We hire out robotics teaching sets to schools and colleges, and want a six-servo desktop robot arm in kit form: five arm axes and a grip.
Sets come back dropped, jammed and half dismantled, and go out again the same week.

1. All six axes use the MG996R servo that we stock, so that one spare fits anywhere: 55 g, case 40.3 x 20 mm, ear holes on 48 x 10 mm, 25-tooth shaft, 300 mm lead, 1.08 N m and 2.5 A at stall on 6 V.
2. Each arm axis is driven through 180 degrees, at 430 degrees per second unloaded.
3. It reaches at least 380 mm from its turning axis and, standing straight up, fits under a 560 mm shelf.
4. It carries 100 g at full reach. Most lessons work within 150 mm of the turning axis, where it must hold that load for minutes.
5. It grips anything from a playing card to a 45 mm block, and doesn't tilt the block.
6. No structural part bends or breaks when any axis stalls against a fixed object.
7. The built arm weighs no more than 850 g, for our parcel rate.
8. It is fixed to a training board with M3 screws from below, and stands on no more than 100 x 100 mm of it. Use is indoors and dry.
9. It runs from a 6 V, 90 W supply with a fused switch, and takes its pulses from the learner's controller. We provide both.
10. Learners build it and our bench repairs it with a cross-head screwdriver, a hex key and a 5.5 mm spanner.
11. We need 2,000 kits a year, at a factory cost of 65 euros or less, servos included.
12. The maker is a sheet-metal shop. It has no welder, and its brake can't fold a U that is deeper than 1.2 times its width.

---

Two loads matter: 100 g on a stretched arm, and a learner's jam, which puts a servo's full 1.08 N m into the brackets. For long holds I take half of stall, 0.54 N m, as the servo's limit.

**The shoulder runs out of torque**

At full stretch the payload is 404 mm from the shoulder: 0.1 x 9.81 x 0.404 = 0.40 N m. The four servos beyond it are centred at about 94, 215, 272 and 325 mm, which adds 0.055 x 9.81 x 0.906 = 0.49. With my estimate for brackets and claw the total is about 1.37 N m, and a servo stalls at 1.08.

I look for a way out within the brief. A 2:1 reduction gives the torque, but halves travel to 90 degrees and speed to 215 degrees per second. A stronger servo breaks the one-spare rule. A spring could make up the missing 0.3 N m, but it would have to change sides as the arm passes upright, and it can be under load when learners take the arm apart. Cutting reach to 380 mm takes 51 mm off the lever of about 505 g, or 0.25 N m, and leaves about 1.1, still over stall. So every joint is driven directly, and I report the shortfall. The cure is a second MG996R on the shoulder, back to back with the first in a wider fork and on a mirrored pulse of its own, for 1.37 / 2 = 0.69 N m each. It makes seven servos and 105 W at full stall, 15 W more than the supply gives, and the brackets must then be worked out for 2.16 N m: will the buyer allow it?

The other axes are easier. The elbow needs about 0.8 N m at full stretch, enough for short moves only. Wrist pitch needs 0.26 before the weight of its bracket and the claw's own pieces. Roll carries the grip servo about 33 mm off centre, 0.02. Yaw lifts nothing.

**The servo case as part of the joint**

Closed housings around each servo would add weight to that shoulder, and a dry desk doesn't need them. I make the case part of the structure: on the first four axes a bent cradle holds its ears, and on all six a bought aluminium disc on its shaft is screwed straight to the next link. Brackets are 2 mm 5052-H32 aluminium, which folds at a 2 mm inside radius. Steel would weigh nearly three times as much.

A link hung on the disc alone would put every sideways knock into the servo's output bearing. At shoulder, elbow and pitch the link is therefore a fork, with a 3 x 8 x 4 flanged ball bearing opposite the disc. The legs are 54 mm or more apart between centres, so a 1.08 N m side moment becomes at most 20 N at each. The bearing runs on an M3 screw standing in the cradle. Yaw and roll have no second bearing. That saves a turntable, and leaves the yaw servo's own bearing to carry the whole arm. A shoulder stall tilts it with 1.08 N m, or 2.16 with the second shoulder servo, and whether it bears that has to be worked out.

The cradle's tail sweeps a radius of 42 mm, so a fork's web can't come much closer than its 50 mm. Two such forks, bolted web to web, make an upper arm of 104 mm. The forearm is 121 mm: a cradle at each end, two L brackets, and a 10 x 2 mm tube with a pinned flange at either end. The L's rise puts the tube's axis on the line of the pivots.

At stall the L's foot sees 1,080 / (21.8 x 2² / 6) = 74 MPa across the screw hole nearest the bend. Between its two screws, half that moment meets only 10.6 mm of metal: 76 MPa. The sheet yields at about 190. In bending the tube sees about 23 MPa at its reamed seat, even with the pin holes turned the worst way. The flange's press fit governs: 0.03 mm of interference puts about 220 MPa of hoop tension there and up to three times that at the edges of the pin holes, and 6061-T6 yields at about 276. It must be eased to about 0.01 mm before release, which brings the peak down to about 220.

The roll servo lies inside the wrist fork with its ears outside the web, which keeps the wrist short: 74 mm from pitch axis to roll disc.

The base could be one wide box. Two identical channels back to back need one tool and give a foot of 86 x 90 mm. The stretched arm would tip it, so the lower flanges are screwed to the board.

**Pads that stay parallel**

Fingers on simple pivots would tilt a block. Here each finger hangs on a 31 mm crank and a pair of equal guide links, a parallelogram. The servo turns one crank, and teeth of module 1.5 drive the other at 1:1. The pads open to 54.5 mm. They meet with the cranks at 2 degrees, and the stroke runs on to -1, which is 3.2 mm more closing to take up play and squeeze a card. At stall, nearly closed, each pad presses with 1.08 / (2 x 0.031) = 17 N.

Every link turns on a brass bush that its screw clamps, so a learner can tighten the nut fully without locking the claw.

**What each piece asks of the shop**

The channel is 43 mm deep and 30 wide, a ratio of 1.43, past the brake's 1.2. It is formed in a progressive die. So is the cradle: 8,000 a year, with a flange and two tabs, earn a tool. The U brackets, at 1.15 and 1.13, are laser-cut and folded, as are the L brackets. Cranks, links and finger plates are laser-cut from 3 mm sheet. The palm has posts for the grip servo, which in sheet would mean loose spacers, so it is die-cast in A380, as is the small forked mount behind it. Their mating faces are milled, because a fork that clamps needs a closer fit than the casting gives.

**Leads, building and repair**

Six stalled servos draw 15 A, or 90 W at 6 V. All leads but the yaw servo's get extensions. They run outside in spiral wrap, tied fast to the forearm tube and to one end of the base. Between these they pass through loose ties on the upper arm and base, so shoulder, elbow and yaw share the slack. All four ties are plastic-coated wire, twisted shut by hand: cable ties would need cutters, and hook-and-loop straps wider slots. By my layout the roll and grip leads have 176 and 257 mm to the tube's tie, and need 152 and 219 with the wrist raised.

The build goes upward from the channels. Each bearing screw goes into its cradle before the servo does. The disc is screwed to the fork before the ears are tightened, so that the fork lines the shaft up with the bearing. The forearm tube comes with its flanges pressed and pinned. To change the yaw servo, the shoulder servo must come out first, because it covers the disc's screws.

**Against the brief**

1. Servo: met, six alike.
2. Travel and speed: the direct drives give 180 degrees and 430 degrees per second. Brackets, board or loom block some poses, so free travel is to be tested.
3. Reach and height: met, 20.5 + 104 + 121 + 185.4 = 431 mm against 380, and 95.4 + 410.4 = 506 mm against 560.
4. Payload: missed at full reach, 1.37 N m against 1.08. The empty arm alone needs about 1.0 there. I expect short moves with 100 g out to about 250 mm. With the claw hanging 140 mm out I estimate 0.46 N m against 0.54. At 150 mm about 505 g moves 10 mm further, which makes 0.51, too close for an estimate: weights and motor heating must be worked out, then the hold tested. There is no brake, so the arm sinks when the pulses stop.
5. Grip: met for the block, at 54.5 mm against 45, with pads parallel but for 0.4 degrees of toe-in. The card is to be tested, since it depends on the real play.
6. Stall: to be tested. The L brackets have ample margin, 76 MPa against 190; the tube hasn't until its press fit is eased. Forks, cradles, claw and the yaw servo's bearing still need their stall sums. The palm's cast neck is the place to watch. Drops are to be tested too.
7. Mass: about 775 g by estimate, to be weighed. The modelled pieces come to 750; 1.4 m of extension leads at about 12 g per metre and 0.5 m of spiral wrap at about 16 add 17 + 8 = 25. The second shoulder servo adds 55 g, and its cradle, disc, screws, lead and wider fork about 35 by my estimate. That makes 865 against 850, a miss by 15 g unless the brackets lose that much when they are worked out anew, so the arm must be weighed with them on.
8. Board: met, 86 x 90 mm of the 100 x 100. The cable loops hang outside that area. Four M3 cross-head screws and nuts for the board have to be packed with each kit, and aren't in the model yet. Flange, nut and a thread's end take 2 + 2.4 + 0.5 = 4.9 mm, so the screws are at least 5 mm longer than the board is thick, and the buyer has to tell us that thickness.
9. Supply: met with nothing to spare by six servos, 90 W with all stalled. Missed with the second shoulder servo, at 105 W: the buyer's supply and fuse must then be larger.
10. Tools: met, except that the forearm tube and its pressed flanges are replaced as one unit. The leads' wire ties open by hand. They break after many twists, so spares, not modelled either, must be added.
11. Cost: not costed, so the 65 euros stay open until servos, dies and casting tools are added up, before release. Identical channels and cradles from two dies, one servo type, common sheet and the missing turntable bearing serve it.
12. Shop: met for welding and folding. Nothing is welded, and both folded U brackets stay under 1.2. The channel and cradle need a press for their dies, so the buyer has to say whether the shop has one. The castings and turned pieces have to be bought in.

I haven't yet put the second shoulder servo into the model below. It holds up the release, because it changes brackets.

design.py (build123d, millimetres) builds the pieces and their assembly, and ends with product, the parts list, where each made piece names the folder of its shop programs. Its other words: bodies: what moves as one, the first standing still; joins: how the copies of a body hold; joints: a tree, each at 0 in the pose drawn; flexible: thin and springy; loops: pins that close a linkage; couples: gears, screws, belts and cables; cables: drawn only; order: each copy with the way it comes from, and how far; show: about six seconds of the product at work; stands: false if it is held, hung or bolted down; mounted: what a wall, door or bench holds; carries: the load of its use; yearly: how many are made in a year; spec: the ratings, loads, sizes and flows of such a product; drives: what moves each axis; tools: tool points with their payload; tolerances: datums, sizes and fits that matter, by piece. Part 1 of 2:

FILE: design.py
"""Six-servo desktop arm: five axes and a geared parallel claw, on bent aluminium brackets."""
from math import acos, cos, degrees, pi, radians, sin, tan

from build123d import *


YAW = 0  # turret, left of straight ahead
LEAN = 14  # upper arm, forward of upright
DROOP = 9  # forearm, below level
PITCH = 52  # wrist, below the forearm's line
ROLL = 0
SPREAD = 48  # claw cranks, from parallel
TRAVEL = 180  # of each servo
FULL_SPREAD = 66  # opens the claw 54.5
LEAST_SPREAD = -1  # the pads meet at 2; the rest of the stroke takes up play and backlash, and squeezes

# Bracket sheet and the hole pattern that all joint faces share
SHEET = 2
BEND_R = 2  # one thickness
STRAP = 25  # width of the U and L brackets
CORNER_R = 2
CENTRE_HOLE = 8
BEARING_SEAT = 8.01  # the pivot holes of the U brackets, reamed: the F693ZZ goes in by hand, and its nut keeps it there
BOLT_R = 7
M3 = 3
M3_CLEAR = 3.2
M3_CLOSE = 3.05  # drilled, where a screw places what it holds

# Base channel
CHANNEL_L, CHANNEL_W, CHANNEL_H = 90, 43, 30
CHANNEL_CORNER_R = 5
CHANNEL_PITCH = 35
CHANNEL_HOLE_X = 30.5
CHANNEL_SPARE_Y = 14

# MG996R standard servo; its origin is on the shaft, at the bottom of the case
SERVO_L, SERVO_W = 40.3, 20
SHAFT_OFF = 10  # shaft from the middle of the case
SERVO_CORNER_R, SERVO_EDGE = 1.2, 0.5
SERVO_SEAMS, SEAM_W = (4, 24), 0.3
CROWN_W, CROWN_L = 18, 26
LABEL_X, LABEL_L, LABEL_W, LABEL_DEPTH = -18, 12, 15, 0.2
BOSS_FOOT_R, BOSS_TOP_R = 7, 5.5
OUTPUT_D, OUTPUT_GEAR_D, OUTPUT_GEAR_T, OUTPUT_PLAY = 6, 15.6, 4, 0.05
SERVO_SHOULDER, SERVO_TOP, SERVO_BOSS = 34, 36.6, 38.6
EAR_Z, EAR_T, EAR_SPAN, EAR_W = 26.6, 2.5, 53.6, 18.5
EAR_X, EAR_Y, EAR_HOLE = 24, 5, 4.3  # standard servo mount, 48 x 10
EAR_SPLAY = 0.4  # the four screws stand this far out in the ear holes, both ways, and so place the servo within 0.11
EAR_CORNER_R, EAR_SLOT, EAR_RIB_H, EAR_RIB_W = 1.5, 2.4, 1.5, 1.4
CASE_SCREW_X, CASE_SCREW_Y, CASE_SCREW_SEAT, CASE_SCREW_POCKET = 18, 7.9, 1.8, 4.4
CASE_SCREW_D, CASE_SCREW_L = 2, 26
GROMMET_L, GROMMET_W, GROMMET_H, GROMMET_Z = 3, 4.6, 3.6, 6
SPLINE_TEETH, SPLINE_D, SPLINE_ROOT, SPLINE_L, SPLINE_END = 25, 5.9, 5.4, 3.4, 42.9  # 25T servo spline
SHAFT_TAPPED = 6.5

# Standard 25T disc horn, a push fit on the spline
DISC_D, DISC_T, DISC_H, HUB_D = 20, 2.5, 6, 9
DISC_RECESS_D, DISC_RECESS = 6.2, 1.2
DISC_Z = SPLINE_END - SPLINE_L
DISC_FACE = DISC_Z + DISC_H
LEAD_IN = 0.3

# Servo cradle; its origin is in the middle of the flange's outer face, in the plane of the shaft
CRADLE_L, CRADLE_H, CRADLE_W = 58, 37, 25.5
CRADLE_BACK = 15  # shaft to the outer face of the back plate
FLANGE_L = 42
WING_Z = 8.5
TAB_X, TAB_Z, TAB_END = 20.5, 31.5, 10
RELIEF, NECK_R = 2, 1
BACK_LOW, BACK_HIGH = 13.5, 24  # heights of the back plate's patterns
BACK_X = 10.5  # the upper two, from the middle
WING_HOLE_X, WING_HOLE = 24.5, 4
WING_HOLE_Z = (BACK_LOW, BACK_LOW + 9.8)  # the upper one stays a thickness from the tab's bend
SERVO_Z = TAB_Z - EAR_Z
STACK = SERVO_Z + DISC_FACE  # cradle flange to disc face

# U brackets; the origin is on the pivot, midway between the legs
LONG_U_W, LONG_U_L = 56, 52
LEG_HOLES = (20, 36)
WEB_HOLE_Y = 18
WRIST_U_W, WRIST_U_L = 60, 55
WINDOW_L, WINDOW_W, WINDOW_R = 40.8, 20.6, 1
WRIST_BOLT_Y = 23.5
NOTCH_W, NOTCH_L = 5, SHEET + BEND_R + 1  # runs from the window right through the bend, and lets the servo in with its grommet and lead

# Forearm
L_FOOT, L_RISE = 22.5, 17  # from each hole pattern to the outer face of the other leg
TUBE_D, TUBE_L = 10, 49
TUBE_FLANGE_T = 3
TUBE_BORE, SEAT_D, SEAT_L = 6, 7, 13.5  # a reamed seat at each end
SPIGOT_D, SPIGOT_L, SPIGOT_ROOT_R = SEAT_D + 0.03, 12, 0.5  # pressed in up to the flange
SEAT_MOUTH = SPIGOT_ROOT_R + 0.1
PIN_AT, PIN_D, PIN_WALL, PIN_SLIT, PIN_GRIP = 6.5, 2.5, 0.5, 0.4, 0.04  # ISO 8752 spring pin through tube and spigot
FOREARM = 2 * (BACK_X + L_FOOT + TUBE_FLANGE_T) + TUBE_L
TUBE_Z = L_RISE - CRADLE_BACK - SHEET

# Idler pivots: F693ZZ flanged bearing
BEARING_W, BEARING_FLANGE_D, BEARING_FLANGE_T, INNER_RING_D = 4, 9.5, 0.9, 4.6
SPACER_D = 6
SHIM_T = LONG_U_W - STACK - SHEET - (BEARING_W - BEARING_FLANGE_T)
SLEEVE_L = SHIM_T + WRIST_U_W - LONG_U_W
FIBRE_D, FIBRE_T = 7.5, 0.8

# Claw; its origin is between the crank pivots, on the top of the palm
PLATE = 3
PLAY = 0.1  # between plates that turn on each other
PIVOT_D = 4.5  # the reamed eyes of cranks and links
BUSH_D, BUSH_L, BUSH_EDGE = PIVOT_D - 0.05, PLATE + 2 * PLAY, 0.1  # each pivot screw clamps a bush, on which the eye turns
MODULE, TEETH, SECTOR_TEETH, PRESSURE_ANGLE, BACKLASH = 1.5, 19, 7, 20, 0.25
CRANK_Y = MODULE * TEETH / 2
CRANK_L, CRANK_ROOT_W, CRANK_END_R = 31, 11, 4.5
CRANK_Z = PLATE + PLAY
CRANK_SPARE_HOLE = 2.5
GUIDE_X, GUIDE_Y = 20, 5
GUIDE_W, GUIDE_EYE_R = 4, 3.8
FINGER_W, FINGER_TIP, FINGER_SCREW = 8.5, 34.5, 28.5
FINGER_OUT, FINGER_IN, FINGER_NOSE_R = 4, 1.5, 7
FINGER_BACK_R, FINGER_THROAT_R = 20, 3
PAD_START, PAD_RAMP, PAD_TEETH, PAD_DEPTH = 24, 3.5, 7, 0.4
PAD_Y = 6  # from the line of the finger's screws
PAD_TOE = 0.4  # degrees that the pad leans in, as far as the pivots' play lets it splay
PALM_ROOT, PALM_NOSE, PALM_END_W = -24, 25, 19
PALM_SIDE, PALM_NECK, PALM_ARM_W = 20, 22, 16
PALM_BORE = 18.5  # under the grip servo's disc; the tips of the crank's two screws run inside it
PALM_SLOT_W = 9
PALM_WINDOW = (14, 6, 7.2)  # length, width, distance from the middle
PALM_HOLES = ((13.5, 8), (-12, 4))  # place, diameter
POST_D, POST_WEB, ROOT_R = 6.5, 2, 0.5
POST_L = DISC_FACE - EAR_Z - EAR_T - CRANK_Z - PLATE
DRAFT, EDGE_DRAFT, CORE_DRAFT = 2, 3.5, 7  # of the castings' tall walls, their thin edges and their openings
MOUNT_T, MOUNT_TAB_L, MOUNT_TAB_W = 2, 8, 17
MOUNT_H = 8  # over both tabs
MOUNT_SLOT = 2.5
TONGUE_T, TONGUE_L = MOUNT_SLOT - 0.06, MOUNT_TAB_L + 0.3  # the palm's root, milled on both sides: it slips into the fork, and the two screws draw the tabs onto it
FORK_BAND = 0.02  # plus or minus, on slot and tongue, which leaves 0.02 to 0.1 between them
MOUNT_HOLE_X, MOUNT_HOLE_Y = -19.5, 5
MOUNT_RECESS_D, MOUNT_RECESS = 6.5, 0.6  # clears the disc's centre screw

# Loom
CORE_D, WRAP_D, WRAP_GAP = 1.3, 9, 1.2
TWIST_SPANS = 4  # over the last spans of its route a lead twists to lie flat in its plug
PLUG_L, PLUG_W, PLUG_T, PIN_PITCH = 14, 8, 2.6, 2.54  # three-pin servo plug, 0.1 inch pitch
SOCKET_L, SOCKET_W, SOCKET_T, SOCKET_DEPTH, SOCKET_NECK = 24, 10.6, 4.2, 8, 5
PLUG_GRIP = 0.04
TIE_W, TIE_T = 2.5, 0.9
TWIST_D, TWIST_L = 3, 5.5  # a tie's ends, twisted together and folded over
TUBE_TIE_AT, TUBE_TIE_TURN, BASE_TIE_TURN = 26, -20, -25
BASE_TIE = [(3.7, -18, 7), (21, -18, 7), (21, 0, 6), (3.7, 0, 0.2)], (19, -16, -45)
END_TIE = [(0.5, -14.6, 6), (12.6, -14.6, 4.5), (12.6, -7.9, 4.5), (3.6, 0, 0.4), (0.5, 0, 0.2)], (7.5, -14.6, -90)
ARM_TIE = [(0.4, 1.4, 0.4), (12.7, 1.4, 0.4), (12.7, 15, 6), (0.4, 15, 6)], (6.5, 15, 90)  # twisted outside the leg, away from the cradle's sweep
TUBE_TIE = [(-5.05, -5.05, 5), (15, -5.05, 5), (15, 5.05, 5), (-5.05, 5.05, 5)], (4, 5.05, 90)

LOW = (Align.CENTER, Align.CENTER, Align.MIN)
HIGH = (Align.CENTER, Align.CENTER, Align.MAX)


def polar(radius, angle):
    return radius * cos(radians(angle)), radius * sin(radians(angle))


def ring(x=0, y=0):
    """The four screw places of a pattern."""
    return [(x + BOLT_R, y), (x, y + BOLT_R), (x - BOLT_R, y), (x, y - BOLT_R)]


def pattern(x=0, y=0, centre=CENTRE_HOLE):
    """A pattern's holes as (x, y, diameter)."""
    return [(x, y, centre), *[(u, v, M3_CLEAR) for u, v in ring(x, y)]]


# The holes of each bracket face, in that face's plane
CHANNEL_ROWS = (-CHANNEL_PITCH, 0, CHANNEL_PITCH)
CHANNEL_FLANGE_HOLES = [h for y in CHANNEL_ROWS for h in pattern(CHANNEL_HOLE_X, y)] + [(CHANNEL_HOLE_X + BOLT_R, s * CHANNEL_SPARE_Y, M3_CLEAR) for s in (1, -1)]
CHANNEL_WEB_HOLES = [h for y in CHANNEL_ROWS for h in pattern(y, CHANNEL_H / 2)]
CRADLE_FLANGE_HOLES = pattern(SHAFT_OFF, 0, M3) + pattern(-SHAFT_OFF, 0, M3_CLEAR)  # the idler's hole is tapped, so that its screw stands as a stud
CRADLE_BACK_HOLES = pattern(0, BACK_LOW) + pattern(BACK_X, BACK_HIGH) + pattern(-BACK_X, BACK_HIGH) + [(s * WING_HOLE_X, z, WING_HOLE) for s in (1, -1) for z in WING_HOLE_Z]
EARS = [(s * EAR_X, t * EAR_Y) for s in (1, -1) for t in (1, -1)]
EAR_SCREWS = [(s * (EAR_X + EAR_SPLAY), t * (EAR_Y + EAR_SPLAY)) for s in (1, -1) for t in (1, -1)]
CRADLE_TAB_HOLES = [(x, y, M3_CLEAR) for x, y in EAR_SCREWS]
PIVOT_HOLES = pattern(centre=BEARING_SEAT)
LONG_LEG_HOLES = PIVOT_HOLES + [(x, 0, M3_CLEAR) for x in LEG_HOLES]
LONG_WEB_HOLES = pattern() + [(s * WEB_HOLE_Y, 0, M3_CLEAR) for s in (1, -1)]
WRIST_WEB_HOLES = [(s * WRIST_BOLT_Y, t * EAR_Y, M3_CLEAR) for s in (1, -1) for t in (1, -1)]
CASE_SCREWS = [(s * CASE_SCREW_X - SHAFT_OFF, t * CASE_SCREW_Y) for s in (1, -1) for t in (1, -1)]
POST_X, POST_ROWS = EAR_Y + EAR_SPLAY, [-CRANK_Y - SHAFT_OFF + s * (EAR_X + EAR_SPLAY) for s in (1, -1)]
POSTS = [(s * POST_X, y) for y in POST_ROWS for s in (1, -1)]
MOUNT_HOLES = [(MOUNT_HOLE_X, s * MOUNT_HOLE_Y) for s in (1, -1)]
MOUNT_TAB_HOLES = [(x - PALM_ROOT + MOUNT_T, y, M3_CLEAR) for x, y in MOUNT_HOLES]
PAIR_X, PAIR_Y = ring()[::2], ring()[1::2]  # where only two of a pattern's four screws are fitted, they lie in the plane of the load
PALM_PIVOTS = [(0, CRANK_Y), (GUIDE_X, GUIDE_Y), (GUIDE_X, -GUIDE_Y)]
FINGER_HOLES = [(-GUIDE_X, CRANK_Y - GUIDE_Y), (0, 0), (FINGER_SCREW, 0)]
PALM_DRILLED = [(x, y, M3_CLOSE) for x, y in PALM_PIVOTS] + [(x, y, M3_CLEAR) for x, y in MOUNT_HOLES]
EYES = [(0, 0, PIVOT_D), (CRANK_L, 0, PIVOT_D)]


def circles(holes):
    with BuildSketch() as sketch:
        for x, y, d in holes:
            with Locations((x, y)):
                Circle(d / 2)
    return sketch.sketch


def bent_strip(*corners):
    """The section of bent sheet whose middle line runs through the corners."""
    with BuildSketch() as sketch:
        with BuildLine():
            FilletPolyline(*corners, radius=BEND_R + SHEET / 2)
        trace(line_width=SHEET)
    return sketch.sketch


def strap(length, turn=0):
    """A bracket leg, round about the origin."""
    with BuildSketch() as sketch:
        Circle(STRAP / 2)
        Rectangle(length, STRAP, rotation=turn, align=(Align.MIN, Align.CENTER))
    return sketch.sketch


def spline_section():
    with BuildSketch() as sketch:
        Polygon(*[polar((SPLINE_ROOT if k % 2 else SPLINE_D) / 2, k * 180 / SPLINE_TEETH) for k in range(2 * SPLINE_TEETH)], align=None)
    return sketch.sketch


# Brackets

def make_base_channel():
    mid = SHEET / 2
    with BuildPart() as channel:
        extrude(Plane.XZ * bent_strip((CHANNEL_W, mid), (mid, mid), (mid, CHANNEL_H - mid), (CHANNEL_W, CHANNEL_H - mid)), CHANNEL_L / 2, both=True)
        fillet(channel.edges().filter_by(Axis.Z).group_by(Axis.X)[-1], CHANNEL_CORNER_R)
        extrude(circles(CHANNEL_FLANGE_HOLES), CHANNEL_H, mode=Mode.SUBTRACT)
        extrude(Plane.YZ * circles(CHANNEL_WEB_HOLES), SHEET, mode=Mode.SUBTRACT)
    return channel.part


def make_servo_cradle():
    mid, back = SHEET / 2, CRADLE_BACK - SHEET / 2
    tab_w, tongue = CRADLE_L / 2 - TAB_X, TAB_X - RELIEF
    bend_start = TAB_Z - SHEET - BEND_R
    with BuildPart() as cradle:
        # flange and back plate
        extrude(Plane.YZ * bent_strip((CRADLE_BACK - CRADLE_W, mid), (back, mid), (back, bend_start)), FLANGE_L / 2, both=True)
        # wings, bent over into the tabs that carry the servo's ears
        for x in (TAB_X, -CRADLE_L / 2):
            extrude(Plane.YZ.offset(x) * bent_strip((back, WING_Z), (back, TAB_Z - mid), (-TAB_END, TAB_Z - mid)), tab_w, dir=(1, 0, 0))
        # tongue between the tabs, with a relief at each side
        with Locations((0, back, bend_start)):
            Box(2 * tongue, SHEET, CRADLE_H - bend_start, align=LOW)
        extrude(Plane.XZ * circles([(s * (TAB_X - RELIEF / 2), bend_start, RELIEF) for s in (1, -1)]), -CRADLE_BACK, mode=Mode.SUBTRACT)
        upright, across = cradle.edges().filter_by(Axis.Z), cradle.edges().filter_by(Axis.Y)
        corners = upright.filter_by_position(Axis.Y, -CRADLE_W, -TAB_END) + across.group_by(Axis.Z)[-1]
        corners += [e for e in across.filter_by_position(Axis.Z, WING_Z, WING_Z) if abs(e.center().X) > WING_HOLE_X]
        fillet(corners, CORNER_R)
        fillet([e for e in cradle.edges().filter_by(Axis.Y).filter_by_position(Axis.Z, WING_Z, WING_Z) if abs(e.center().X) < WING_HOLE_X], NECK_R)
        extrude(circles(CRADLE_FLANGE_HOLES), SHEET, mode=Mode.SUBTRACT)
        extrude(Plane.XZ.offset(-CRADLE_BACK) * circles(CRADLE_BACK_HOLES), SHEET, mode=Mode.SUBTRACT)
        extrude(Plane.XY.offset(TAB_Z) * circles(CRADLE_TAB_HOLES), -SHEET, mode=Mode.SUBTRACT)
    return cradle.part


def u_section(width, length):
    y, x = (width - SHEET) / 2, length - SHEET / 2
    return bent_strip((-STRAP / 2, y), (x, y), (x, -y), (-STRAP / 2, -y))


def idler_mouth(bracket):
    """The edge at which the bearing enters a U."""
    return [e for e in bracket.edges().filter_by(GeomType.CIRCLE).group_by(Axis.Y)[0] if abs(2 * e.radius - BEARING_SEAT) < 0.001]


def make_long_u():
    with BuildPart() as bracket:
        extrude(u_section(LONG_U_W, LONG_U_L), STRAP / 2, both=True)
        extrude(Plane.XZ * strap(LONG_U_L), LONG_U_W, both=True, mode=Mode.INTERSECT)
        extrude(Plane.XZ * circles(LONG_LEG_HOLES), LONG_U_W, both=True, mode=Mode.SUBTRACT)
        chamfer(idler_mouth(bracket.part), LEAD_IN)
        extrude(Plane.YZ.offset(LONG_U_L) * circles(LONG_WEB_HOLES), -SHEET, mode=Mode.SUBTRACT)
    return bracket.part


def make_wrist_u():
    web = Plane.YZ.offset(WRIST_U_L)
    with BuildPart() as bracket:
        extrude(u_section(WRIST_U_W, WRIST_U_L), STRAP / 2, both=True)
        extrude(Plane.XZ * strap(WRIST_U_L), WRIST_U_W, both=True, mode=Mode.INTERSECT)
        extrude(Plane.XZ * circles(PIVOT_HOLES), WRIST_U_W, both=True, mode=Mode.SUBTRACT)
        chamfer(idler_mouth(bracket.part), LEAD_IN)
        with BuildSketch(web):
            RectangleRounded(WINDOW_L, WINDOW_W, WINDOW_R)
        extrude(amount=-SHEET, mode=Mode.SUBTRACT)
        with BuildSketch(Plane.XZ):
            with Locations((WRIST_U_L, 0)):
                RectangleRounded(2 * NOTCH_L, NOTCH_W, WINDOW_R)
        extrude(amount=-WRIST_U_W / 2, mode=Mode.SUBTRACT)
        extrude(web * circles(WRIST_WEB_HOLES), -SHEET, mode=Mode.SUBTRACT)
    return bracket.part


def make_l_bracket():
    mid, top = SHEET / 2, L_RISE + STRAP / 2
    with BuildPart() as bracket:
        extrude(Plane.XZ * bent_strip((-STRAP / 2, mid), (L_FOOT - mid, mid), (L_FOOT - mid, top)), STRAP / 2, both=True)
        extrude(strap(L_FOOT), top, mode=Mode.INTERSECT)
        extrude(Plane.YZ * Pos(0, L_RISE) * strap(L_RISE, -90), L_FOOT, both=True, mode=Mode.INTERSECT)
        extrude(circles(pattern()), SHEET, mode=Mode.SUBTRACT)
        extrude(Plane.YZ.offset(L_FOOT) * circles(pattern(0, L_RISE)), -SHEET, mode=Mode.SUBTRACT)
    return bracket.part


# Turned pieces

def make_forearm_tube():
    with BuildPart() as tube:
        Cylinder(TUBE_D / 2, TUBE_L, align=LOW)
        with Locations(Pos(0, 0, TUBE_L), Rot(180, 0, 0)):
            CounterBoreHole(TUBE_BORE / 2, SEAT_D / 2, SEAT_L, TUBE_L)
        ends = tube.edges().group_by(Axis.Z)[0] + tube.edges().group_by(Axis.Z)[-1]
        chamfer(ends.group_by(SortBy.RADIUS)[0], SEAT_MOUTH)
        chamfer(tube.edges().filter_by(GeomType.CIRCLE).group_by(SortBy.RADIUS)[-1], LEAD_IN)
        extrude(Plane.YZ * circles([(0, z, PIN_D) for z in (PIN_AT, TUBE_L - PIN_AT)]), TUBE_D, both=True, mode=Mode.SUBTRACT)
    return tube.part


def make_tube_flange():
    with BuildPart() as flange:
        Cylinder(DISC_D / 2, TUBE_FLANGE_T, align=HIGH)
        Cylinder(SPIGOT_D / 2, SPIGOT_L, align=LOW)
        fillet(flange.edges().filter_by(GeomType.CIRCLE).group_by(SortBy.RADIUS)[0].sort_by(Axis.Z)[0], SPIGOT_ROOT_R)
        chamfer(flange.edges().group_by(Axis.Z)[-1] + flange.edges().filter_by(GeomType.CIRCLE).group_by(SortBy.RADIUS)[-1], LEAD_IN)
        extrude(circles([(x, y, M3) for x, y in ring()]), -TUBE_FLANGE_T, mode=Mode.SUBTRACT)
        extrude(Plane.YZ * circles([(0, PIN_AT, PIN_D)]), SPIGOT_D, both=True, mode=Mode.SUBTRACT)
    return flange.part


def make_pivot_bush():
    with BuildPart() as bush:
        Cylinder(BUSH_D / 2, BUSH_L, align=LOW)
        chamfer(bush.edges().group_by(Axis.Z)[-1], BUSH_EDGE)
        Hole(M3_CLOSE / 2)
    return bush.part


# Claw

def palm_outline():
    end, arm = PALM_END_W / 2, PALM_ARM_W / 2
    with BuildSketch() as sketch:
        Polygon((PALM_ROOT, end), (PALM_ROOT, -end), (MOUNT_HOLE_X, -end), (-arm, -PALM_NECK), (-arm, POST_ROWS[1]), (arm, POST_ROWS[1]), (arm, -PALM_NECK),
                (PALM_NOSE, -end), (PALM_NOSE, end), (0, PALM_SIDE), (MOUNT_HOLE_X, end), align=None)
        fillet(sketch.vertices().group_by(Axis.Y)[-1], 8)
        fillet(sketch.vertices().group_by(Axis.X)[-1], 3)
        with Locations((0, POST_ROWS[1])):
            SlotCenterToCenter(2 * POST_X, POST_D + 2 * ROOT_R + 0.6)
    return sketch.sketch


def palm_openings():
    length, width, y = PALM_WINDOW
    with BuildSketch() as sketch:
        with Locations((0, -CRANK_Y)):
            Circle(PALM_BORE / 2)
            RectangleRounded(PALM_SLOT_W, SHAFT_OFF + EAR_X - POST_D / 2 - ROOT_R, 1, align=(Align.CENTER, Align.MAX))
        with Locations((0, y)):
            RectangleRounded(length, width, 2)
        add(circles([(x, 0, d) for x, d in PALM_HOLES]))
    return sketch.sketch


def make_palm(machined=True):
    under = Plane.XY.offset(-PLATE)
    with BuildPart() as palm:
        extrude(palm_outline(), -PLATE, dir=(0, 0, 1))
        draft(palm.faces().filter_by(lambda f: abs(f.normal_at().Z) < 0.5), Plane.XY, -EDGE_DRAFT)
        extrude(under * palm_openings(), PLATE, taper=CORE_DRAFT, mode=Mode.SUBTRACT)
        # posts for the grip servo's ears, tied in pairs by a web that clears the ears' ribs
        with Locations(*[(x, y, -PLATE) for x, y in POSTS]):
            Cone(POST_D / 2 - POST_L * tan(radians(DRAFT)), POST_D / 2, POST_L, align=HIGH)
        for y in POST_ROWS:
            with BuildSketch(under):
                with Locations((0, y)):
                    Rectangle(2 * POST_X, POST_WEB)
            extrude(amount=2 - POST_L, taper=DRAFT)
        posts = palm.faces().filter_by_position(Axis.Z, -PLATE - POST_L + 3, -PLATE - 1)
        fillet(posts.edges().group_by(Axis.Z)[-1], ROOT_R)
        if machined:
            # the tongue that goes into the mount's fork
            with Locations(*[(PALM_ROOT + TONGUE_L, 0, -PLATE / 2 + s * (TONGUE_T + PLATE) / 2) for s in (1, -1)]):
                Box(2 * TONGUE_L, 2 * PALM_SIDE, PLATE, align=(Align.MAX, Align.CENTER, Align.CENTER), mode=Mode.SUBTRACT)
            extrude(circles([(x, y, M3_CLOSE) for x, y in POSTS]), -PLATE - POST_L, mode=Mode.SUBTRACT)
            extrude(circles(PALM_DRILLED), -PLATE, mode=Mode.SUBTRACT)
    return palm.part


def mount_tab():
    with BuildSketch() as sketch:
        with Locations((MOUNT_T + MOUNT_TAB_L / 2, 0)):
            Trapezoid(MOUNT_TAB_W, MOUNT_TAB_L, 90 - DRAFT, rotation=-90)
        fillet(sketch.vertices().group_by(Axis.X)[-1], 3)
    return sketch.sketch


def mount_flange():
    """The origin is on the roll axis, in the face that lies on the disc."""
    with BuildPart() as flange:
        with BuildSketch(Plane.YZ):
            Circle(DISC_D / 2)
        extrude(amount=MOUNT_T, taper=EDGE_DRAFT)
        extrude(Plane.YZ * circles([(0, 0, MOUNT_RECESS_D)]), MOUNT_RECESS, taper=2 * CORE_DRAFT, mode=Mode.SUBTRACT)
        with Locations(*[Plane.YZ * Pos(y, z) for y, z in PAIR_Y]):
            Cone(M3_CLEAR / 2, M3_CLEAR / 2 + MOUNT_T * tan(radians(CORE_DRAFT)), MOUNT_T, align=LOW, mode=Mode.SUBTRACT)
    return flange.part


def make_claw_mount():
    """A fork that takes the palm's root between its tabs."""
    with BuildPart() as mount:
        extrude(mount_tab(), MOUNT_H / 2, both=True)
        extrude(mount_tab(), MOUNT_SLOT / 2, both=True, mode=Mode.SUBTRACT)
        add(mount_flange())
        extrude(circles(MOUNT_TAB_HOLES), MOUNT_H / 2, both=True, mode=Mode.SUBTRACT)
    return mount.part


def tooth():
    """One involute tooth on the x axis; each flank is an arc through three points of the involute."""
    pitch, root, tip = CRANK_Y, CRANK_Y - 1.25 * MODULE, CRANK_Y + MODULE
    base = pitch * cos(radians(PRESSURE_ANGLE))

    def flank(r, side):
        roll = [tan(a) - a for a in (acos(base / pitch), acos(min(base / r, 1)))]
        return polar(r, side * degrees((pi * MODULE - BACKLASH) / (4 * pitch) + roll[0] - roll[1]))

    with BuildSketch() as sketch:
        with BuildLine():
            for side in (1, -1):
                Line((0, 0), flank(base, side))
                ThreePointArc(flank(base, side), flank(pitch + MODULE / 5, side), flank(tip, side))
            Line(flank(tip, 1), flank(tip, -1))
        make_face()
    return sketch.sketch, root


def crank_outline(first, way):
    """A crank along x with a sector of teeth, from the angle first onward."""
    one, root = tooth()
    with BuildSketch() as sketch:
        Circle(root)
        Polygon((0, -CRANK_ROOT_W / 2), (CRANK_L, -CRANK_END_R), (CRANK_L, CRANK_END_R), (0, CRANK_ROOT_W / 2), align=None)
        with Locations((CRANK_L, 0)):
            Circle(CRANK_END_R)
        for k in range(SECTOR_TEETH):
            add(one, rotation=way * (first + k * 360 / TEETH))
    return sketch.sketch


def make_driven_crank():
    with BuildPart() as crank:
        extrude(crank_outline(90 - 360 / TEETH, 1), PLATE, dir=(0, 0, 1))
        extrude(circles([(0, 0, CENTRE_HOLE), EYES[1], *[(x, y, M3_CLEAR) for x, y in PAIR_X]]), PLATE, mode=Mode.SUBTRACT)
    return crank.part


def make_following_crank():
    with BuildPart() as crank:
        extrude(crank_outline(90 - 540 / TEETH, -1), PLATE, dir=(0, 0, 1))
        extrude(circles(EYES + [(x, y, CRANK_SPARE_HOLE) for x, y in PAIR_X]), PLATE, mode=Mode.SUBTRACT)
    return crank.part


def make_guide_link():
    with BuildPart() as link:
        with BuildSketch() as outline:
            Rectangle(CRANK_L, GUIDE_W, align=(Align.MIN, Align.CENTER))
            with Locations((0, 0), (CRANK_L, 0)):
                Circle(GUIDE_EYE_R)
            fillet(outline.vertices().filter_by_position(Axis.X, 1, CRANK_L - 1), 2)
        extrude(amount=PLATE)
        extrude(circles(EYES), PLATE, mode=Mode.SUBTRACT)
    return link.part


def finger_outline():
    """The origin is the guide links' pivot; the serrated pad faces -y."""
    step = (FINGER_TIP - PAD_START) / (2 * PAD_TEETH)
    pad = [(PAD_START + k * step, -PAD_Y - k * step * tan(radians(PAD_TOE)) + PAD_DEPTH * (k % 2)) for k in range(2 * PAD_TEETH + 1)]
    with BuildSketch() as sketch:
        Polygon((0, -FINGER_IN), (PAD_START - PAD_RAMP, -FINGER_IN), *pad, (FINGER_TIP, FINGER_OUT), (-FINGER_W, FINGER_OUT), align=None)
        fillet(sketch.vertices().group_by(Axis.Y)[-1].sort_by(Axis.X)[-1], FINGER_NOSE_R)
        SlotCenterPoint(Vector(FINGER_HOLES[0]) / 2, (0, 0), FINGER_W)
        fillet(sketch.vertices().filter_by_position(Axis.Y, FINGER_OUT - 0.01, FINGER_OUT + 0.01).sort_by(Axis.X)[0], FINGER_BACK_R)
        fillet(sketch.vertices().filter_by_position(Axis.Y, -FINGER_IN - 0.01, -FINGER_IN + 0.01), FINGER_THROAT_R)
    return sketch.sketch


def make_finger():
    """Two of these plates, one on the other, make a finger."""
    with BuildPart() as finger:
        extrude(finger_outline(), PLATE, dir=(0, 0, 1))
        extrude(circles([(x, y, d) for (x, y), d in zip(FINGER_HOLES, (M3_CLOSE, M3_CLOSE, M3_CLEAR))]), PLATE, mode=Mode.SUBTRACT)
    return finger.part


# Bought parts

def make_servo_case():
    middle, end = -SHAFT_OFF, SERVO_L / 2 - SHAFT_OFF
    with BuildPart() as case:
        with BuildSketch():
            with Locations((middle, 0)):
                RectangleRounded(SERVO_L, SERVO_W, SERVO_CORNER_R)
        extrude(amount=SERVO_SHOULDER)
        chamfer(case.edges().group_by(Axis.Z)[0] + case.edges().group_by(Axis.Z)[-1], SERVO_EDGE)
        # seams of the lid and the gear cover
        for z in SERVO_SEAMS:
            with BuildSketch(Plane.XY.offset(z)):
                with Locations((middle, 0)):
                    Rectangle(SERVO_L + 1, SERVO_W + 1)
                    RectangleRounded(SERVO_L - 2 * SEAM_W, SERVO_W - 2 * SEAM_W, SERVO_CORNER_R - SEAM_W, mode=Mode.SUBTRACT)
            extrude(amount=SEAM_W, mode=Mode.SUBTRACT)
        # crown over the gears, with the label's recess and the bearing's boss
        with BuildSketch(Plane.XY.offset(SERVO_SHOULDER)):
            Circle(CROWN_W / 2)
            Rectangle(CROWN_L, CROWN_W, align=(Align.MAX, Align.CENTER))
        extrude(amount=SERVO_TOP - SERVO_SHOULDER)
        with Locations((LABEL_X, 0, SERVO_TOP)):
            Box(LABEL_L, LABEL_W, LABEL_DEPTH, align=HIGH, mode=Mode.SUBTRACT)
        with Locations((0, 0, SERVO_TOP)):
            Cone(BOSS_FOOT_R, BOSS_TOP_R, SERVO_BOSS - SERVO_TOP, align=LOW)
        # ears with open holes and a rib
        with BuildSketch(Plane.XY.offset(EAR_Z)):
            with Locations((middle, 0)):
                RectangleRounded(EAR_SPAN, EAR_W, EAR_CORNER_R)
            for x, y in EARS:
                with Locations((middle + x, y)):
                    Circle(EAR_HOLE / 2, mode=Mode.SUBTRACT)
                    Rectangle(EAR_HOLE, EAR_SLOT, align=(Align.MIN if x > 0 else Align.MAX, Align.CENTER), mode=Mode.SUBTRACT)
        extrude(amount=EAR_T)
        with BuildSketch(Plane.XZ):
            with Locations((middle, EAR_Z + EAR_T)):
                Trapezoid(EAR_SPAN - 2, EAR_RIB_H, 15, align=(Align.CENTER, Align.MIN))
        extrude(amount=EAR_RIB_W / 2, both=True)
        # the lead's grommet
        with BuildSketch(Plane.YZ.offset(end)):
            with Locations((0, GROMMET_Z + 0.5)):
                RectangleRounded(GROMMET_W, GROMMET_H, 0.8)
        extrude(amount=GROMMET_L)
        # corner screws and the room of the output gear
        with Locations(*CASE_SCREWS):
            Box(CASE_SCREW_POCKET, CASE_SCREW_POCKET, CASE_SCREW_SEAT, align=LOW, mode=Mode.SUBTRACT)
            Cylinder(CASE_SCREW_D / 2, CASE_SCREW_SEAT + CASE_SCREW_L + 1, align=LOW, mode=Mode.SUBTRACT)
        with Locations((0, 0, EAR_Z)):
            Cylinder((OUTPUT_D + OUTPUT_PLAY) / 2, SPLINE_END, align=LOW, mode=Mode.SUBTRACT)
            Cylinder(OUTPUT_GEAR_D / 2 + 4 * OUTPUT_PLAY, OUTPUT_GEAR_T + 2 * OUTPUT_PLAY, align=LOW, mode=Mode.SUBTRACT)
    return case.part


def make_servo_output():
    with BuildPart() as output:
        with Locations((0, 0, EAR_Z + OUTPUT_PLAY)):
            Cylinder(OUTPUT_GEAR_D / 2, OUTPUT_GEAR_T, align=LOW)
            Cylinder(OUTPUT_D / 2, SERVO_BOSS - EAR_Z, align=LOW)
        extrude(Plane.XY.offset(SERVO_BOSS) * spline_section(), SPLINE_END - SERVO_BOSS)
        with Locations((0, 0, SPLINE_END)):
            Hole(M3 / 2, SHAFT_TAPPED)
    return output.part


def make_servo_disc():
    with BuildPart() as disc:
        Cylinder(HUB_D / 2, DISC_H, align=LOW)
        with Locations((0, 0, DISC_H)):
            Cylinder(DISC_D / 2, DISC_T, align=HIGH)
        chamfer(disc.edges().group_by(Axis.Z)[0] + disc.edges().filter_by(GeomType.CIRCLE).group_by(SortBy.RADIUS)[-1], LEAD_IN)
        extrude(spline_section(), SPLINE_L, mode=Mode.SUBTRACT)
        Cone(SPLINE_ROOT / 2 + LEAD_IN, SPLINE_ROOT / 2, LEAD_IN, align=LOW, mode=Mode.SUBTRACT)
        with Locations((0, 0, DISC_H)):
            CounterBoreHole(M3_CLEAR / 2, DISC_RECESS_D / 2, DISC_RECESS)
        extrude(circles([(x, y, M3) for x, y in ring()]), DISC_H, mode=Mode.SUBTRACT)
    return disc.part


def cross_screw(d, length, head_d, head_h):
    """ISO 7045 pan head screw with a cross recess."""
    with BuildPart() as screw:
        Cylinder(head_d / 2, head_h, align=LOW)
        fillet(screw.edges().group_by(Axis.Z)[-1], 0.55 * head_h)
        Cylinder(d / 2, length, align=HIGH)
        chamfer(screw.edges().group_by(Axis.Z)[0], 0.12 * d)
        for plane in (Plane.XZ, Plane.YZ):
            with BuildSketch(plane):
                Polygon((-0.2 * d, 0.3 * head_h), (0.2 * d, 0.3 * head_h), (0.5 * d, head_h), (-0.5 * d, head_h), align=None)
            extrude(amount=0.11 * d, both=True, mode=Mode.SUBTRACT)
    return screw.part


def make_screw(length):
    return cross_screw(M3, length, 5.6, 2.4)


def make_button_screw(length):
    """ISO 7380 button head screw."""
    with BuildPart() as screw:
        with BuildSketch(Plane.XZ):
            with BuildLine():
                Polyline((1.3, 1.65), (0, 1.65), (0, -length), (1.15, -length), (M3 / 2, 0.35 - length), (M3 / 2, 0), (2.85, 0), (2.85, 0.25))
                RadiusArc((1.3, 1.65), (2.85, 0.25), 3)
            make_face()
        revolve(axis=Axis.Z)
        with BuildSketch(Plane.XY.offset(1.65)):
            RegularPolygon(1, 6, major_radius=False)
        extrude(amount=-1.2, mode=Mode.SUBTRACT)
    return screw.part


def make_servo_screw():
    return cross_screw(CASE_SCREW_D, CASE_SCREW_L, 3.6, 1.6)


def make_nut():
    with BuildPart() as nut:
        with BuildSketch():
            RegularPolygon(2.75, 6, major_radius=False, rotation=30)
        extrude(amount=2.4)
        with BuildSketch(Plane.XZ):
            Polygon((0, 0), (2.75, 0), (3.3, 0.35), (3.3, 2.05), (2.75, 2.4), (0, 2.4), align=None)
        revolve(axis=Axis.Z, mode=Mode.INTERSECT)
        Hole(M3 / 2)
    return nut.part


def make_spring_pin():
    with BuildPart() as pin:
        Cylinder((PIN_D + PIN_GRIP) / 2, TUBE_D)
        chamfer(pin.edges().filter_by(GeomType.CIRCLE), LEAD_IN)
        Hole(PIN_D / 2 - PIN_WALL)
        Box(PIN_D, PIN_SLIT, TUBE_D, align=(Align.MIN, Align.CENTER, Align.CENTER), mode=Mode.SUBTRACT)
    return pin.part


def make_washer(outside, thickness):
    with BuildPart() as washer:
        Cylinder(outside / 2, thickness, align=LOW)
        Hole(M3_CLEAR / 2)
    return washer.part


def make_inner_ring():
    with BuildPart() as inner:
        Cylinder(INNER_RING_D / 2, BEARING_W, align=LOW)
        Hole(M3 / 2 + 0.01)
    return inner.part


def make_outer_ring():
    with BuildPart() as outer:
        Cylinder(CENTRE_HOLE / 2, BEARING_W, align=LOW)
        chamfer(outer.edges().group_by(Axis.Z)[0], 0.2)
        with Locations((0, 0, BEARING_W)):
            Cylinder(BEARING_FLANGE_D / 2, BEARING_FLANGE_T, align=HIGH)
        with Locations((0, 0, 0), (0, 0, BEARING_W)):
            Cylinder(3.4, 0.6, mode=Mode.SUBTRACT)  # the shields lie back from the rings
        Hole(INNER_RING_D / 2 + 0.03)
    return outer.part


def make_lead_plug():
    """The lead enters at the origin; two bevelled edges key it."""
    with BuildPart() as plug:
        Box(PLUG_L, PLUG_W, PLUG_T, align=(Align.MIN, Align.CENTER, Align.CENTER))
        chamfer(plug.edges().filter_by(Axis.X).group_by(Axis.Z)[-1], 0.6)
        with BuildSketch(Plane.YZ.offset(PLUG_L)):
            with GridLocations(PIN_PITCH, 0, 3, 1):
                Rectangle(1, 1)
        extrude(amount=-SOCKET_DEPTH, mode=Mode.SUBTRACT)
    return plug.part


def make_extension_socket():
    """Drawn in the frame of the plug that it takes."""
    with BuildPart() as socket:
        with Locations((PLUG_L - SOCKET_DEPTH, 0)):
            Box(SOCKET_L - SOCKET_NECK, SOCKET_W, SOCKET_T, align=(Align.MIN, Align.CENTER, Align.CENTER))
            chamfer(socket.edges().filter_by(Axis.X), 0.4)
            Box(SOCKET_L, PLUG_W, PLUG_T, align=(Align.MIN, Align.CENTER, Align.CENTER))
        with BuildSketch(Plane.YZ.offset(PLUG_L)) as mouth:
            Rectangle(PLUG_W, PLUG_T - PLUG_GRIP)
            chamfer(mouth.vertices().group_by(Axis.Y)[-1], 0.6)
        extrude(amount=-SOCKET_DEPTH, mode=Mode.SUBTRACT)
        with BuildSketch(Plane.YZ.offset(PLUG_L)):
            with GridLocations(PIN_PITCH, 0, 3, 1):
                Rectangle(0.64, 0.64)
        extrude(amount=2 - SOCKET_DEPTH)
    return socket.part


def make_tie(corners, head):
    """A wire tie drawn round a loop of (x, y, radius) corners; head: where its ends are twisted together, and the way that they point."""
    with BuildPart() as tie:
        with BuildSketch() as loop:
            Polygon(*[corner[:2] for corner in corners], align=None)
            for x, y, radius in corners:
                fillet(loop.vertices().sort_by_distance((x, y))[0], radius)
            inside = loop.sketch
            offset(amount=TIE_T)
            add(inside, mode=Mode.SUBTRACT)
        extrude(amount=TIE_W / 2, both=True)
        with Locations(Location(head[:2], head[2]) * Pos(TIE_T / 2, 0) * Rot(0, 90, 0)):
            Cylinder(TWIST_D / 2, TWIST_L, align=LOW)
    return tie.part


# The links' frames: x along the link, y along the pitch axes, the origin on the joint at the cradles' flanges
OVER = Rot(180, 0, 0)
ACROSS = Rot(-90, 0, 0)  # a servo's shaft along +y
yaw_seat = Pos(CHANNEL_HOLE_X - 2 * SHAFT_OFF, 0, CHANNEL_H) * Rot(0, 0, 180)
turret = Pos(yaw_seat.position) * Pos(0, 0, STACK) * Rot(0, 0, YAW)
shoulder = turret * Pos(SHAFT_OFF + BACK_X, -BACK_HIGH, CRADLE_BACK)
upper_arm = shoulder * Rot(0, LEAN - 90, 0)
elbow = upper_arm * Pos(2 * LONG_U_L, 0, 0)
forearm = elbow * Rot(0, 90 - LEAN + DROOP, 0)
forearm_end = forearm * Pos(FOREARM, 0, 0)
wrist = forearm_end * Rot(0, PITCH, 0)
long_u = upper_arm * Pos(0, STACK + SHEET - LONG_U_W / 2, 0)
wrist_u = wrist * Pos(0, STACK + SHEET - WRIST_U_W / 2, 0)
mount = wrist_u * Pos(WRIST_U_L - EAR_Z + DISC_FACE, SHAFT_OFF, 0) * Rot(ROLL, 0, 0)
claw = mount * Pos(MOUNT_T - PALM_ROOT, 0, PLATE / 2)
tube = forearm * Pos(BACK_X - SHAFT_OFF + L_FOOT + TUBE_FLANGE_T, BACK_HIGH, TUBE_Z) * Rot(0, 90, 0) * Rot(0, 0, -90)
swing_x, swing_y = polar(CRANK_L, SPREAD)
SIDES = {"right": -1, "left": 1}
cranks = {n: claw * Pos(0, s * CRANK_Y, CRANK_Z) * Rot(0, 0, s * SPREAD) for n, s in SIDES.items()}
guides = {n: claw * Pos(GUIDE_X, s * GUIDE_Y, 0) * Rot(0, 0, s * SPREAD) for n, s in SIDES.items()}
fingers = {n: claw * Pos(GUIDE_X + swing_x, s * (GUIDE_Y + swing_y), 0) for n, s in SIDES.items()}
finger_holes = {n: [fingers[n] * Pos(x, s * y, 0) for x, y in FINGER_HOLES] for n, s in SIDES.items()}

# Each servo's case, and its output turned as the next link stands
ALONG = Rot(0, 90, 0) * Rot(0, 0, 90)  # a servo's shaft along +x
RAISED = Pos(0, 0, SERVO_Z)
seats = {"J1": yaw_seat, "J2": shoulder * ACROSS, "J3": forearm * ACROSS, "J4": forearm_end * ACROSS}
cradles = {j: seat * Pos(-SHAFT_OFF, 0, 0) for j, seat in seats.items()}
servos = {j: seat * RAISED for j, seat in seats.items()}
servos["J5"] = wrist_u * Pos(WRIST_U_L - EAR_Z, SHAFT_OFF, 0) * ALONG
servos["J6"] = claw * Pos(0, -CRANK_Y, CRANK_Z - DISC_FACE) * Rot(0, 0, 90)
outputs = {"J1": turret * Pos(0, 0, -DISC_FACE), "J2": upper_arm * ACROSS * RAISED, "J3": elbow * ACROSS * RAISED, "J4": wrist * ACROSS * RAISED,
           "J5": mount * ALONG * Pos(0, 0, -DISC_FACE), "J6": cranks["right"] * Pos(0, 0, -DISC_FACE)}
idlers = {j: seats[j] * OVER for j in ("J2", "J3", "J4")}  # +z points out of the cradle's flange
idler_gap = {"J2": SHIM_T, "J3": SHIM_T, "J4": SLEEVE_L}
l_brackets = {"J3": forearm * Pos(BACK_X - SHAFT_OFF, BACK_HIGH, -CRADLE_BACK - SHEET), "J4": forearm_end * Pos(-BACK_X - SHAFT_OFF, BACK_HIGH, -CRADLE_BACK - SHEET) * Rot(0, 0, 180)}
tube_ends = {"J3": tube, "J4": tube * Pos(0, 0, TUBE_L) * OVER}
base_web = Pos(0, 0, CHANNEL_H / 2) * ALONG
arm_web = long_u * Pos(LONG_U_L, 0, 0) * ALONG


def on(frame, spots, z, down=False):
    """Places at the spots of a frame, at height z; down turns them over."""
    return [frame * Pos(x, y, z) * Rot(180 * down, 0, 0) for x, y, *_ in spots]

def laid(frame, start, heading, flat):
    """A plug's place in a frame: where its lead enters, the way it points, and the way its flat side faces."""
    along = Vector(heading).normalized()
    return frame * Location(Plane(start, x_dir=along, z_dir=Vector(flat) - along * along.dot(Vector(flat))))


# Where a servo's own lead is plugged into an extension, and where the six leads end in the front channel
couplers = {
    "J2": laid(Pos(), (48, -28, 23), (0, 1, -0.05), (1, 0, 0)),
    "J3": laid(Pos(), (20, -56, 18), (1, 0.22, 0.15), (0, -1, 0)),
    "J4": laid(upper_arm, (22, -20, -1), (-1, 0, 0.1), (0, -1, -0.5)),
    "J5": laid(upper_arm, (80, -5.8, 5), (-1, 0, 0), (0, -1, 0)),
    "J6": laid(forearm, (84, 11, -43), (-0.6, -0.2, 0.77), (-0.7, -0.6, 0))}  # lies behind the wrap's bow
lead_ends = {j: laid(Pos(), (11 + 9 * (k % 3), 4 - 26 * (k // 3), SHEET + PLUG_T / 2), (0, -1, 0), (0, 0, 1)) for k, j in enumerate(servos)}

WEB_BOLTS = ring(-CHANNEL_PITCH) + ring(CHANNEL_PITCH)
CENTRE = [(0, 0)]
ear_top, tab_under, head_z = TAB_Z + EAR_T, TAB_Z - SHEET, PLATE + BUSH_L
roll_web = servos["J5"] * Pos(-SHAFT_OFF, 0, EAR_Z)

# Every copy's place, by piece and by where it serves
places = {
    "Base channel": {"front": [Pos()], "rear": [Rot(0, 0, 180)]},
    "Servo cradle": {j: [p] for j, p in cradles.items()},
    "Long U": {"lower": [long_u], "upper": [long_u * Pos(2 * LONG_U_L, 0, 0) * Rot(0, 180, 0)]},
    "L bracket": {j: [p] for j, p in l_brackets.items()},
    "Tube flange": {j: [p] for j, p in tube_ends.items()},
    "Spring pin": {j: [p * Pos(0, 0, PIN_AT) * Rot(0, 90, 0)] for j, p in tube_ends.items()},
    "Servo case": {j: [p] for j, p in servos.items()},
    "Servo output": {j: [p] for j, p in outputs.items()},
    "Servo screw": {j: on(p, CASE_SCREWS, CASE_SCREW_SEAT, True) for j, p in servos.items()},
    "Servo disc": {j: on(p, CENTRE, DISC_Z) for j, p in outputs.items()},
    "Inner ring": {j: on(p, CENTRE, idler_gap[j]) for j, p in idlers.items()},
    "Outer ring": {j: on(p, CENTRE, idler_gap[j]) for j, p in idlers.items()},
    "Idler shim": {j: [idlers[j]] for j in ("J2", "J3")},
    "Fibre washer": {"J1 ears": on(cradles["J1"], EAR_SCREWS, ear_top), "J1 foot": on(cradles["J1"], ring(-SHAFT_OFF), SHEET)},
    "Guide link": {f"{n} {level}": on(p, CENTRE, z) for n, p in guides.items() for level, z in (("upper", CRANK_Z), ("lower", -2 * PLATE - PLAY))},
    "Upper finger": {"right": on(fingers["right"], CENTRE, PLATE, True), "left": [fingers["left"]]},
    "Lower finger": {"right": on(fingers["right"], CENTRE, 0, True), "left": on(fingers["left"], CENTRE, -PLATE)},
    "Pivot spacer": {"palm": on(claw, PALM_PIVOTS, 0)},
    "Pivot bush": {
        "palm": on(claw, PALM_PIVOTS, PLATE),
        "under palm": on(claw, PALM_PIVOTS[1:], -PLATE, True),
        **{n: [q * Pos(0, 0, PLATE) for q in p[:2]] for n, p in finger_holes.items()},
        **{f"under {n}": on(p[1], CENTRE, -PLATE, True) for n, p in finger_holes.items()}},
    "Lead plug": {**{f"{j} coupler": [p] for j, p in couplers.items()}, "ends": list(lead_ends.values())},
    "Extension socket": {f"{j} coupler": [p] for j, p in couplers.items()},
    "Screw M3x6": {
        **{f"{j} centre": on(p, CENTRE, DISC_FACE - DISC_RECESS) for j, p in outputs.items() if j != "J5"},
        **{f"{j} disc": on(outputs[j], ring(), DISC_FACE + SHEET) for j in seats},
        **{f"{j} flange": on(p, PAIR_Y, -TUBE_FLANGE_T - SHEET, True) for j, p in tube_ends.items()}},
    "Screw M3x8": {
        "base": on(base_web, WEB_BOLTS, SHEET),
        "J1 ears": on(cradles["J1"], EAR_SCREWS, ear_top + FIBRE_T),
        "J2 ears": on(cradles["J2"], EAR_SCREWS, ear_top),
        **{f"{j} ears": on(cradles[j], EAR_SCREWS, tab_under, True) for j in ("J3", "J4")},
        "J5 ears": on(roll_web, WRIST_WEB_HOLES, -SHEET, True),
        "webs": on(arm_web, PAIR_Y, -SHEET, True),
        **{f"{j} foot": on(p, PAIR_X, 2 * SHEET) for j, p in l_brackets.items()}},
    "Screw M3x10": {f"{j} idler": on(idlers[j], CENTRE, -SHEET, True) for j in ("J2", "J3")},
    "Screw M3x14": {"J4 idler": on(idlers["J4"], CENTRE, -SHEET, True)},
    "Button screw M3x6": {
        "J5 centre": on(outputs["J5"], CENTRE, DISC_FACE - DISC_RECESS),
        "J5 disc": on(outputs["J5"], PAIR_Y, DISC_FACE + MOUNT_T),
        "J6 disc": on(outputs["J6"], PAIR_X, DISC_FACE + PLATE)},
    "Button screw M3x10": {
        "J1 foot": on(cradles["J1"], ring(-SHAFT_OFF), SHEET + FIBRE_T),
        **{f"{n} tip": on(p[2], CENTRE, PLATE) for n, p in finger_holes.items()}},
    "Button screw M3x12": {"crank": on(claw, PALM_PIVOTS[:1], head_z), "mount": on(mount, MOUNT_TAB_HOLES, MOUNT_H / 2)},
    "Button screw M3x18": {
        "guides": on(claw, PALM_PIVOTS[1:], head_z),
        **{f"{n} {pivot}": on(q, CENTRE, head_z) for n, p in finger_holes.items() for pivot, q in zip(("crank", "guide"), p)}},
    "Button screw M3x20": {"J6 ears": on(claw, POSTS, 0)},
    "Nut": {
        "base": on(base_web, WEB_BOLTS, -SHEET, True),
        "J1 foot": on(cradles["J1"], ring(-SHAFT_OFF), -SHEET, True),
        **{f"{j} ears": on(cradles[j], EAR_SCREWS, tab_under, True) for j in ("J1", "J2")},
        **{f"{j} ears": on(cradles[j], EAR_SCREWS, ear_top) for j in ("J3", "J4")},
        "J5 ears": on(roll_web, WRIST_WEB_HOLES, EAR_T),
        "J6 ears": on(claw * Rot(0, 0, 90), [(y, -x) for x, y in POSTS], -PLATE - POST_L - EAR_T, True),
        "webs": on(arm_web, PAIR_Y, SHEET),
        **{f"{j} foot": on(p, PAIR_X, 0, True) for j, p in l_brackets.items()},
        **{f"{j} idler": on(p, CENTRE, idler_gap[j] + BEARING_W) for j, p in idlers.items()},
        "crank": on(claw, PALM_PIVOTS[:1], -PLATE, True),
        "guides": on(claw, PALM_PIVOTS[1:], -head_z, True),
        "mount": on(mount, MOUNT_TAB_HOLES, -MOUNT_H / 2, True),
        **{f"{n} {use}": on(q, CENTRE, z, True) for n, p in finger_holes.items() for use, q, z in zip(("crank", "guide", "tip"), p, (-PLATE, -head_z, -PLATE))}},
}


def every(piece, shape):
    return [place * shape for group in places[piece].values() for place in group]


def named(piece, *uses):
    """The names of a piece's copies that serve there."""
    served = [use for use, group in places[piece].items() for _ in group]
    return [f"{piece}-{k + 1}" for k, use in enumerate(served) if use in uses]


if __name__ == "__main__":
    assembly = Compound(children=[
        *every("Base channel", make_base_channel()),  # Base channel
        *every("Servo cradle", make_servo_cradle()),  # Servo cradle
        *every("Long U", make_long_u()),  # Long U
        *every("L bracket", make_l_bracket()),  # L bracket
        wrist_u * make_wrist_u(),  # Wrist U-1
        tube * make_forearm_tube(),  # Forearm tube-1
        *every("Tube flange", make_tube_flange()),  # Tube flange
        mount * make_claw_mount(),  # Claw mount-1
        claw * make_palm(),  # Palm-1
        cranks["right"] * make_driven_crank(),  # Driven crank-1
        cranks["left"] * make_following_crank(),  # Following crank-1
        *every("Guide link", make_guide_link()),  # Guide link
        *every("Upper finger", make_finger()),  # Upper finger
        *every("Lower finger", make_finger()),  # Lower finger
        *every("Pivot bush", make_pivot_bush()),  # Pivot bush
        *every("Servo case", make_servo_case()),  # Servo case
        *every("Servo output", make_servo_output()),  # Servo output
        *every("Servo screw", make_servo_screw()),  # Servo screw
        *every("Servo disc", make_servo_disc()),  # Servo disc
        *every("Inner ring", make_inner_ring()),  # Inner ring
        *every("Outer ring", make_outer_ring()),  # Outer ring
        *every("Idler shim", make_washer(SPACER_D, SHIM_T)),  # Idler shim
        idlers["J4"] * make_washer(SPACER_D, SLEEVE_L),  # Idler sleeve-1
        *every("Pivot spacer", make_washer(SPACER_D, PLATE)),  # Pivot spacer
        *every("Fibre washer", make_washer(FIBRE_D, FIBRE_T)),  # Fibre washer
        *every("Spring pin", make_spring_pin()),  # Spring pin
        *every("Screw M3x6", make_screw(6)),  # Screw M3x6
        *every("Screw M3x8", make_screw(8)),  # Screw M3x8
        *every("Screw M3x10", make_screw(10)),  # Screw M3x10
        *every("Screw M3x14", make_screw(14)),  # Screw M3x14
        *every("Button screw M3x6", make_button_screw(6)),  # Button screw M3x6
        *every("Button screw M3x10", make_button_screw(10)),  # Button screw M3x10
        *every("Button screw M3x12", make_button_screw(12)),  # Button screw M3x12
        *every("Button screw M3x18", make_button_screw(18)),  # Button screw M3x18
        *every("Button screw M3x20", make_button_screw(20)),  # Button screw M3x20
        *every("Nut", make_nut()),  # Nut
        *every("Lead plug", make_lead_plug()),  # Lead plug
        *every("Extension socket", make_extension_socket()),  # Extension socket
        Pos(CHANNEL_HOLE_X, -CHANNEL_PITCH, CHANNEL_H) * Rot(0, 0, BASE_TIE_TURN) * Rot(90, 0, 0) * make_tie(*BASE_TIE),  # Base tie-1
        Pos(CHANNEL_HOLE_X, CHANNEL_PITCH + BOLT_R, CHANNEL_H) * ALONG * make_tie(*END_TIE),  # End tie-1
        laid(upper_arm, (LEG_HOLES[1], 0, 0), (0, 0, 1), (1, 0, 0)) * make_tie(*ARM_TIE),  # Arm tie-1
        tube * Pos(0, 0, TUBE_TIE_AT) * Rot(0, 0, TUBE_TIE_TURN) * make_tie(*TUBE_TIE),  # Tube tie-1
    ])


def spot(frame, x=0, y=0, z=0):
    return (frame * Pos(x, y, z)).position


def way(frame, x=0, y=0, z=0):
    return spot(frame, x, y, z) - frame.position


def serving(*uses):
    """All copies that serve there."""
    return [name for piece in places for name in named(piece, *uses)]


def servo(j):
    return named("Servo case", j) + named("Servo output", j) + named("Servo screw", j)


def fasteners(kind, *uses):
    return [name for name in serving(*uses) if kind in name.lower()]


def stator(j):
    """A servo's case with what holds it, and the fixed half of its idler."""
    return [name for piece in ("Servo cradle", "Servo case", "Servo screw", "Idler shim", "Inner ring") for name in named(piece, j)] + serving(f"{j} ears", f"{j} foot", f"{j} idler")


def rotor(j):
    """A servo's output with its disc and screws, and the turning half of its idler."""
    return [name for piece in ("Servo output", "Servo disc", "Outer ring") for name in named(piece, j)] + serving(f"{j} centre", f"{j} disc")


def hinge(name, parent, child, frame, axis, limits=None):
    return {"name": name, "type": "hinge", "on": parent, "moves": child, "at": frame.position, "axis": way(frame, *axis), **({"range": limits} if limits else {})}


def travel(off_centre):
    return [-TRAVEL / 2 - off_centre, TRAVEL / 2 - off_centre]


def tapped(spots, z0, z1, d=M3, pitch=0.5):
    return [{"male": False, "d": d, "pitch": pitch, "from": [x, y, z0], "to": [x, y, z1]} for x, y in spots]


def made(folder, material, finish="#202124 paint", **more):
    return {"folder": folder, "material": material, "finish": finish, **more}


def flanks(x, middle, width):
    """The tolerance of a milled slot or tongue: one flank is the datum of the other."""
    return {"datums": [[x, 0, middle - width / 2]], "features": [{"at": [x, 0, middle + width / 2], "place": FORK_BAND}]}


# Order of assembly

def put(copies, frame=None, *moves):
    """One step; the moves, in the frame, lead from the copies' place outward."""
    return {"put": copies, **({"path": [way(frame, *move) for move in moves]} if moves else {})}


def group(name, steps, frame, *moves):
    return [{"group": name, "steps": steps}, put([f"@{name}"], frame, *moves)]


def up(z):
    return 0, 0, z


def pitch_joint(j, spacer, way_in):
    """With the fork hung on the idler screw: spacer and bearing through the fork's hole, then the servo with its disc from the open side.
    The disc is screwed to the fork before the ears are to the cradle, so that the fork lines the shaft up with the idler.
    For each of the two ear screws by the shaft, the joint is turned until the leg points away from it: its axis then passes the leg's round end by 2.9."""
    seat, heads = seats[j], 1 if j == "J2" else -1
    return [
        put(spacer, seat, up(-20)),
        put(named("Inner ring", j) + named("Outer ring", j), seat, up(-20)),
        put(fasteners("nut", f"{j} idler"), seat, up(-20)),
        *group(f"{j} servo", [put(servo(j)), put(named("Servo disc", j), outputs[j], up(10))], seat, *way_in),
        put(serving(f"{j} centre"), seat, up(20)),
        put(serving(f"{j} disc"), seat, up(20)),
        put(fasteners("screw", f"{j} ears"), seat, up(heads * 9), *way_in),
        put(fasteners("nut", f"{j} ears"), seat, up(-heads * 5), *way_in)]


def tube_end(j):
    return [put(named("Tube flange", j), tube_ends[j], up(-20)), put(named("Spring pin", j), tube_ends[j], (15, 0, 0))]


def forearm_half(j):
    return [
        put(named("L bracket", j), l_brackets[j], (-40, 0, 0)),
        put(serving(f"{j} flange"), l_brackets[j], (-40, 0, 0)),
        put(named("Servo cradle", j), l_brackets[j], (-60, 0, 0)),
        put(fasteners("screw", f"{j} foot"), l_brackets[j], up(40)),
        put(fasteners("nut", f"{j} foot"), l_brackets[j], up(-10)),
        put(fasteners("screw", f"{j} idler"), seats[j], up(60))]


def finger(n):
    return group(f"{n} finger", [
        put(named("Upper finger", n)),
        put(named("Lower finger", n), claw, up(-10)),
        put(fasteners("screw", f"{n} tip"), claw, up(20)),
        put(fasteners("nut", f"{n} tip"), claw, up(-10))], claw, up(-60))


WORLD = Pos()
KNUCKLES = [f"{n} {pivot}" for n in SIDES for pivot in ("crank", "guide")]
order = [
    put(named("Base channel", "front")),
    put(named("Base channel", "rear"), WORLD, (-20, 0, 0)),
    put(fasteners("screw", "base"), WORLD, (60, 0, 0)),
    put(fasteners("nut", "base"), WORLD, (-60, 0, 0)),
    put(named("Servo cradle", "J1"), WORLD, up(20)),
    put(named("Fibre washer", "J1 foot"), WORLD, up(10), (0, 60, 0)),
    put(fasteners("screw", "J1 foot"), WORLD, up(50)),
    put(fasteners("nut", "J1 foot"), WORLD, up(-8), (40, 0, 0)),
    put(servo("J1"), WORLD, (0, 60, 0)),
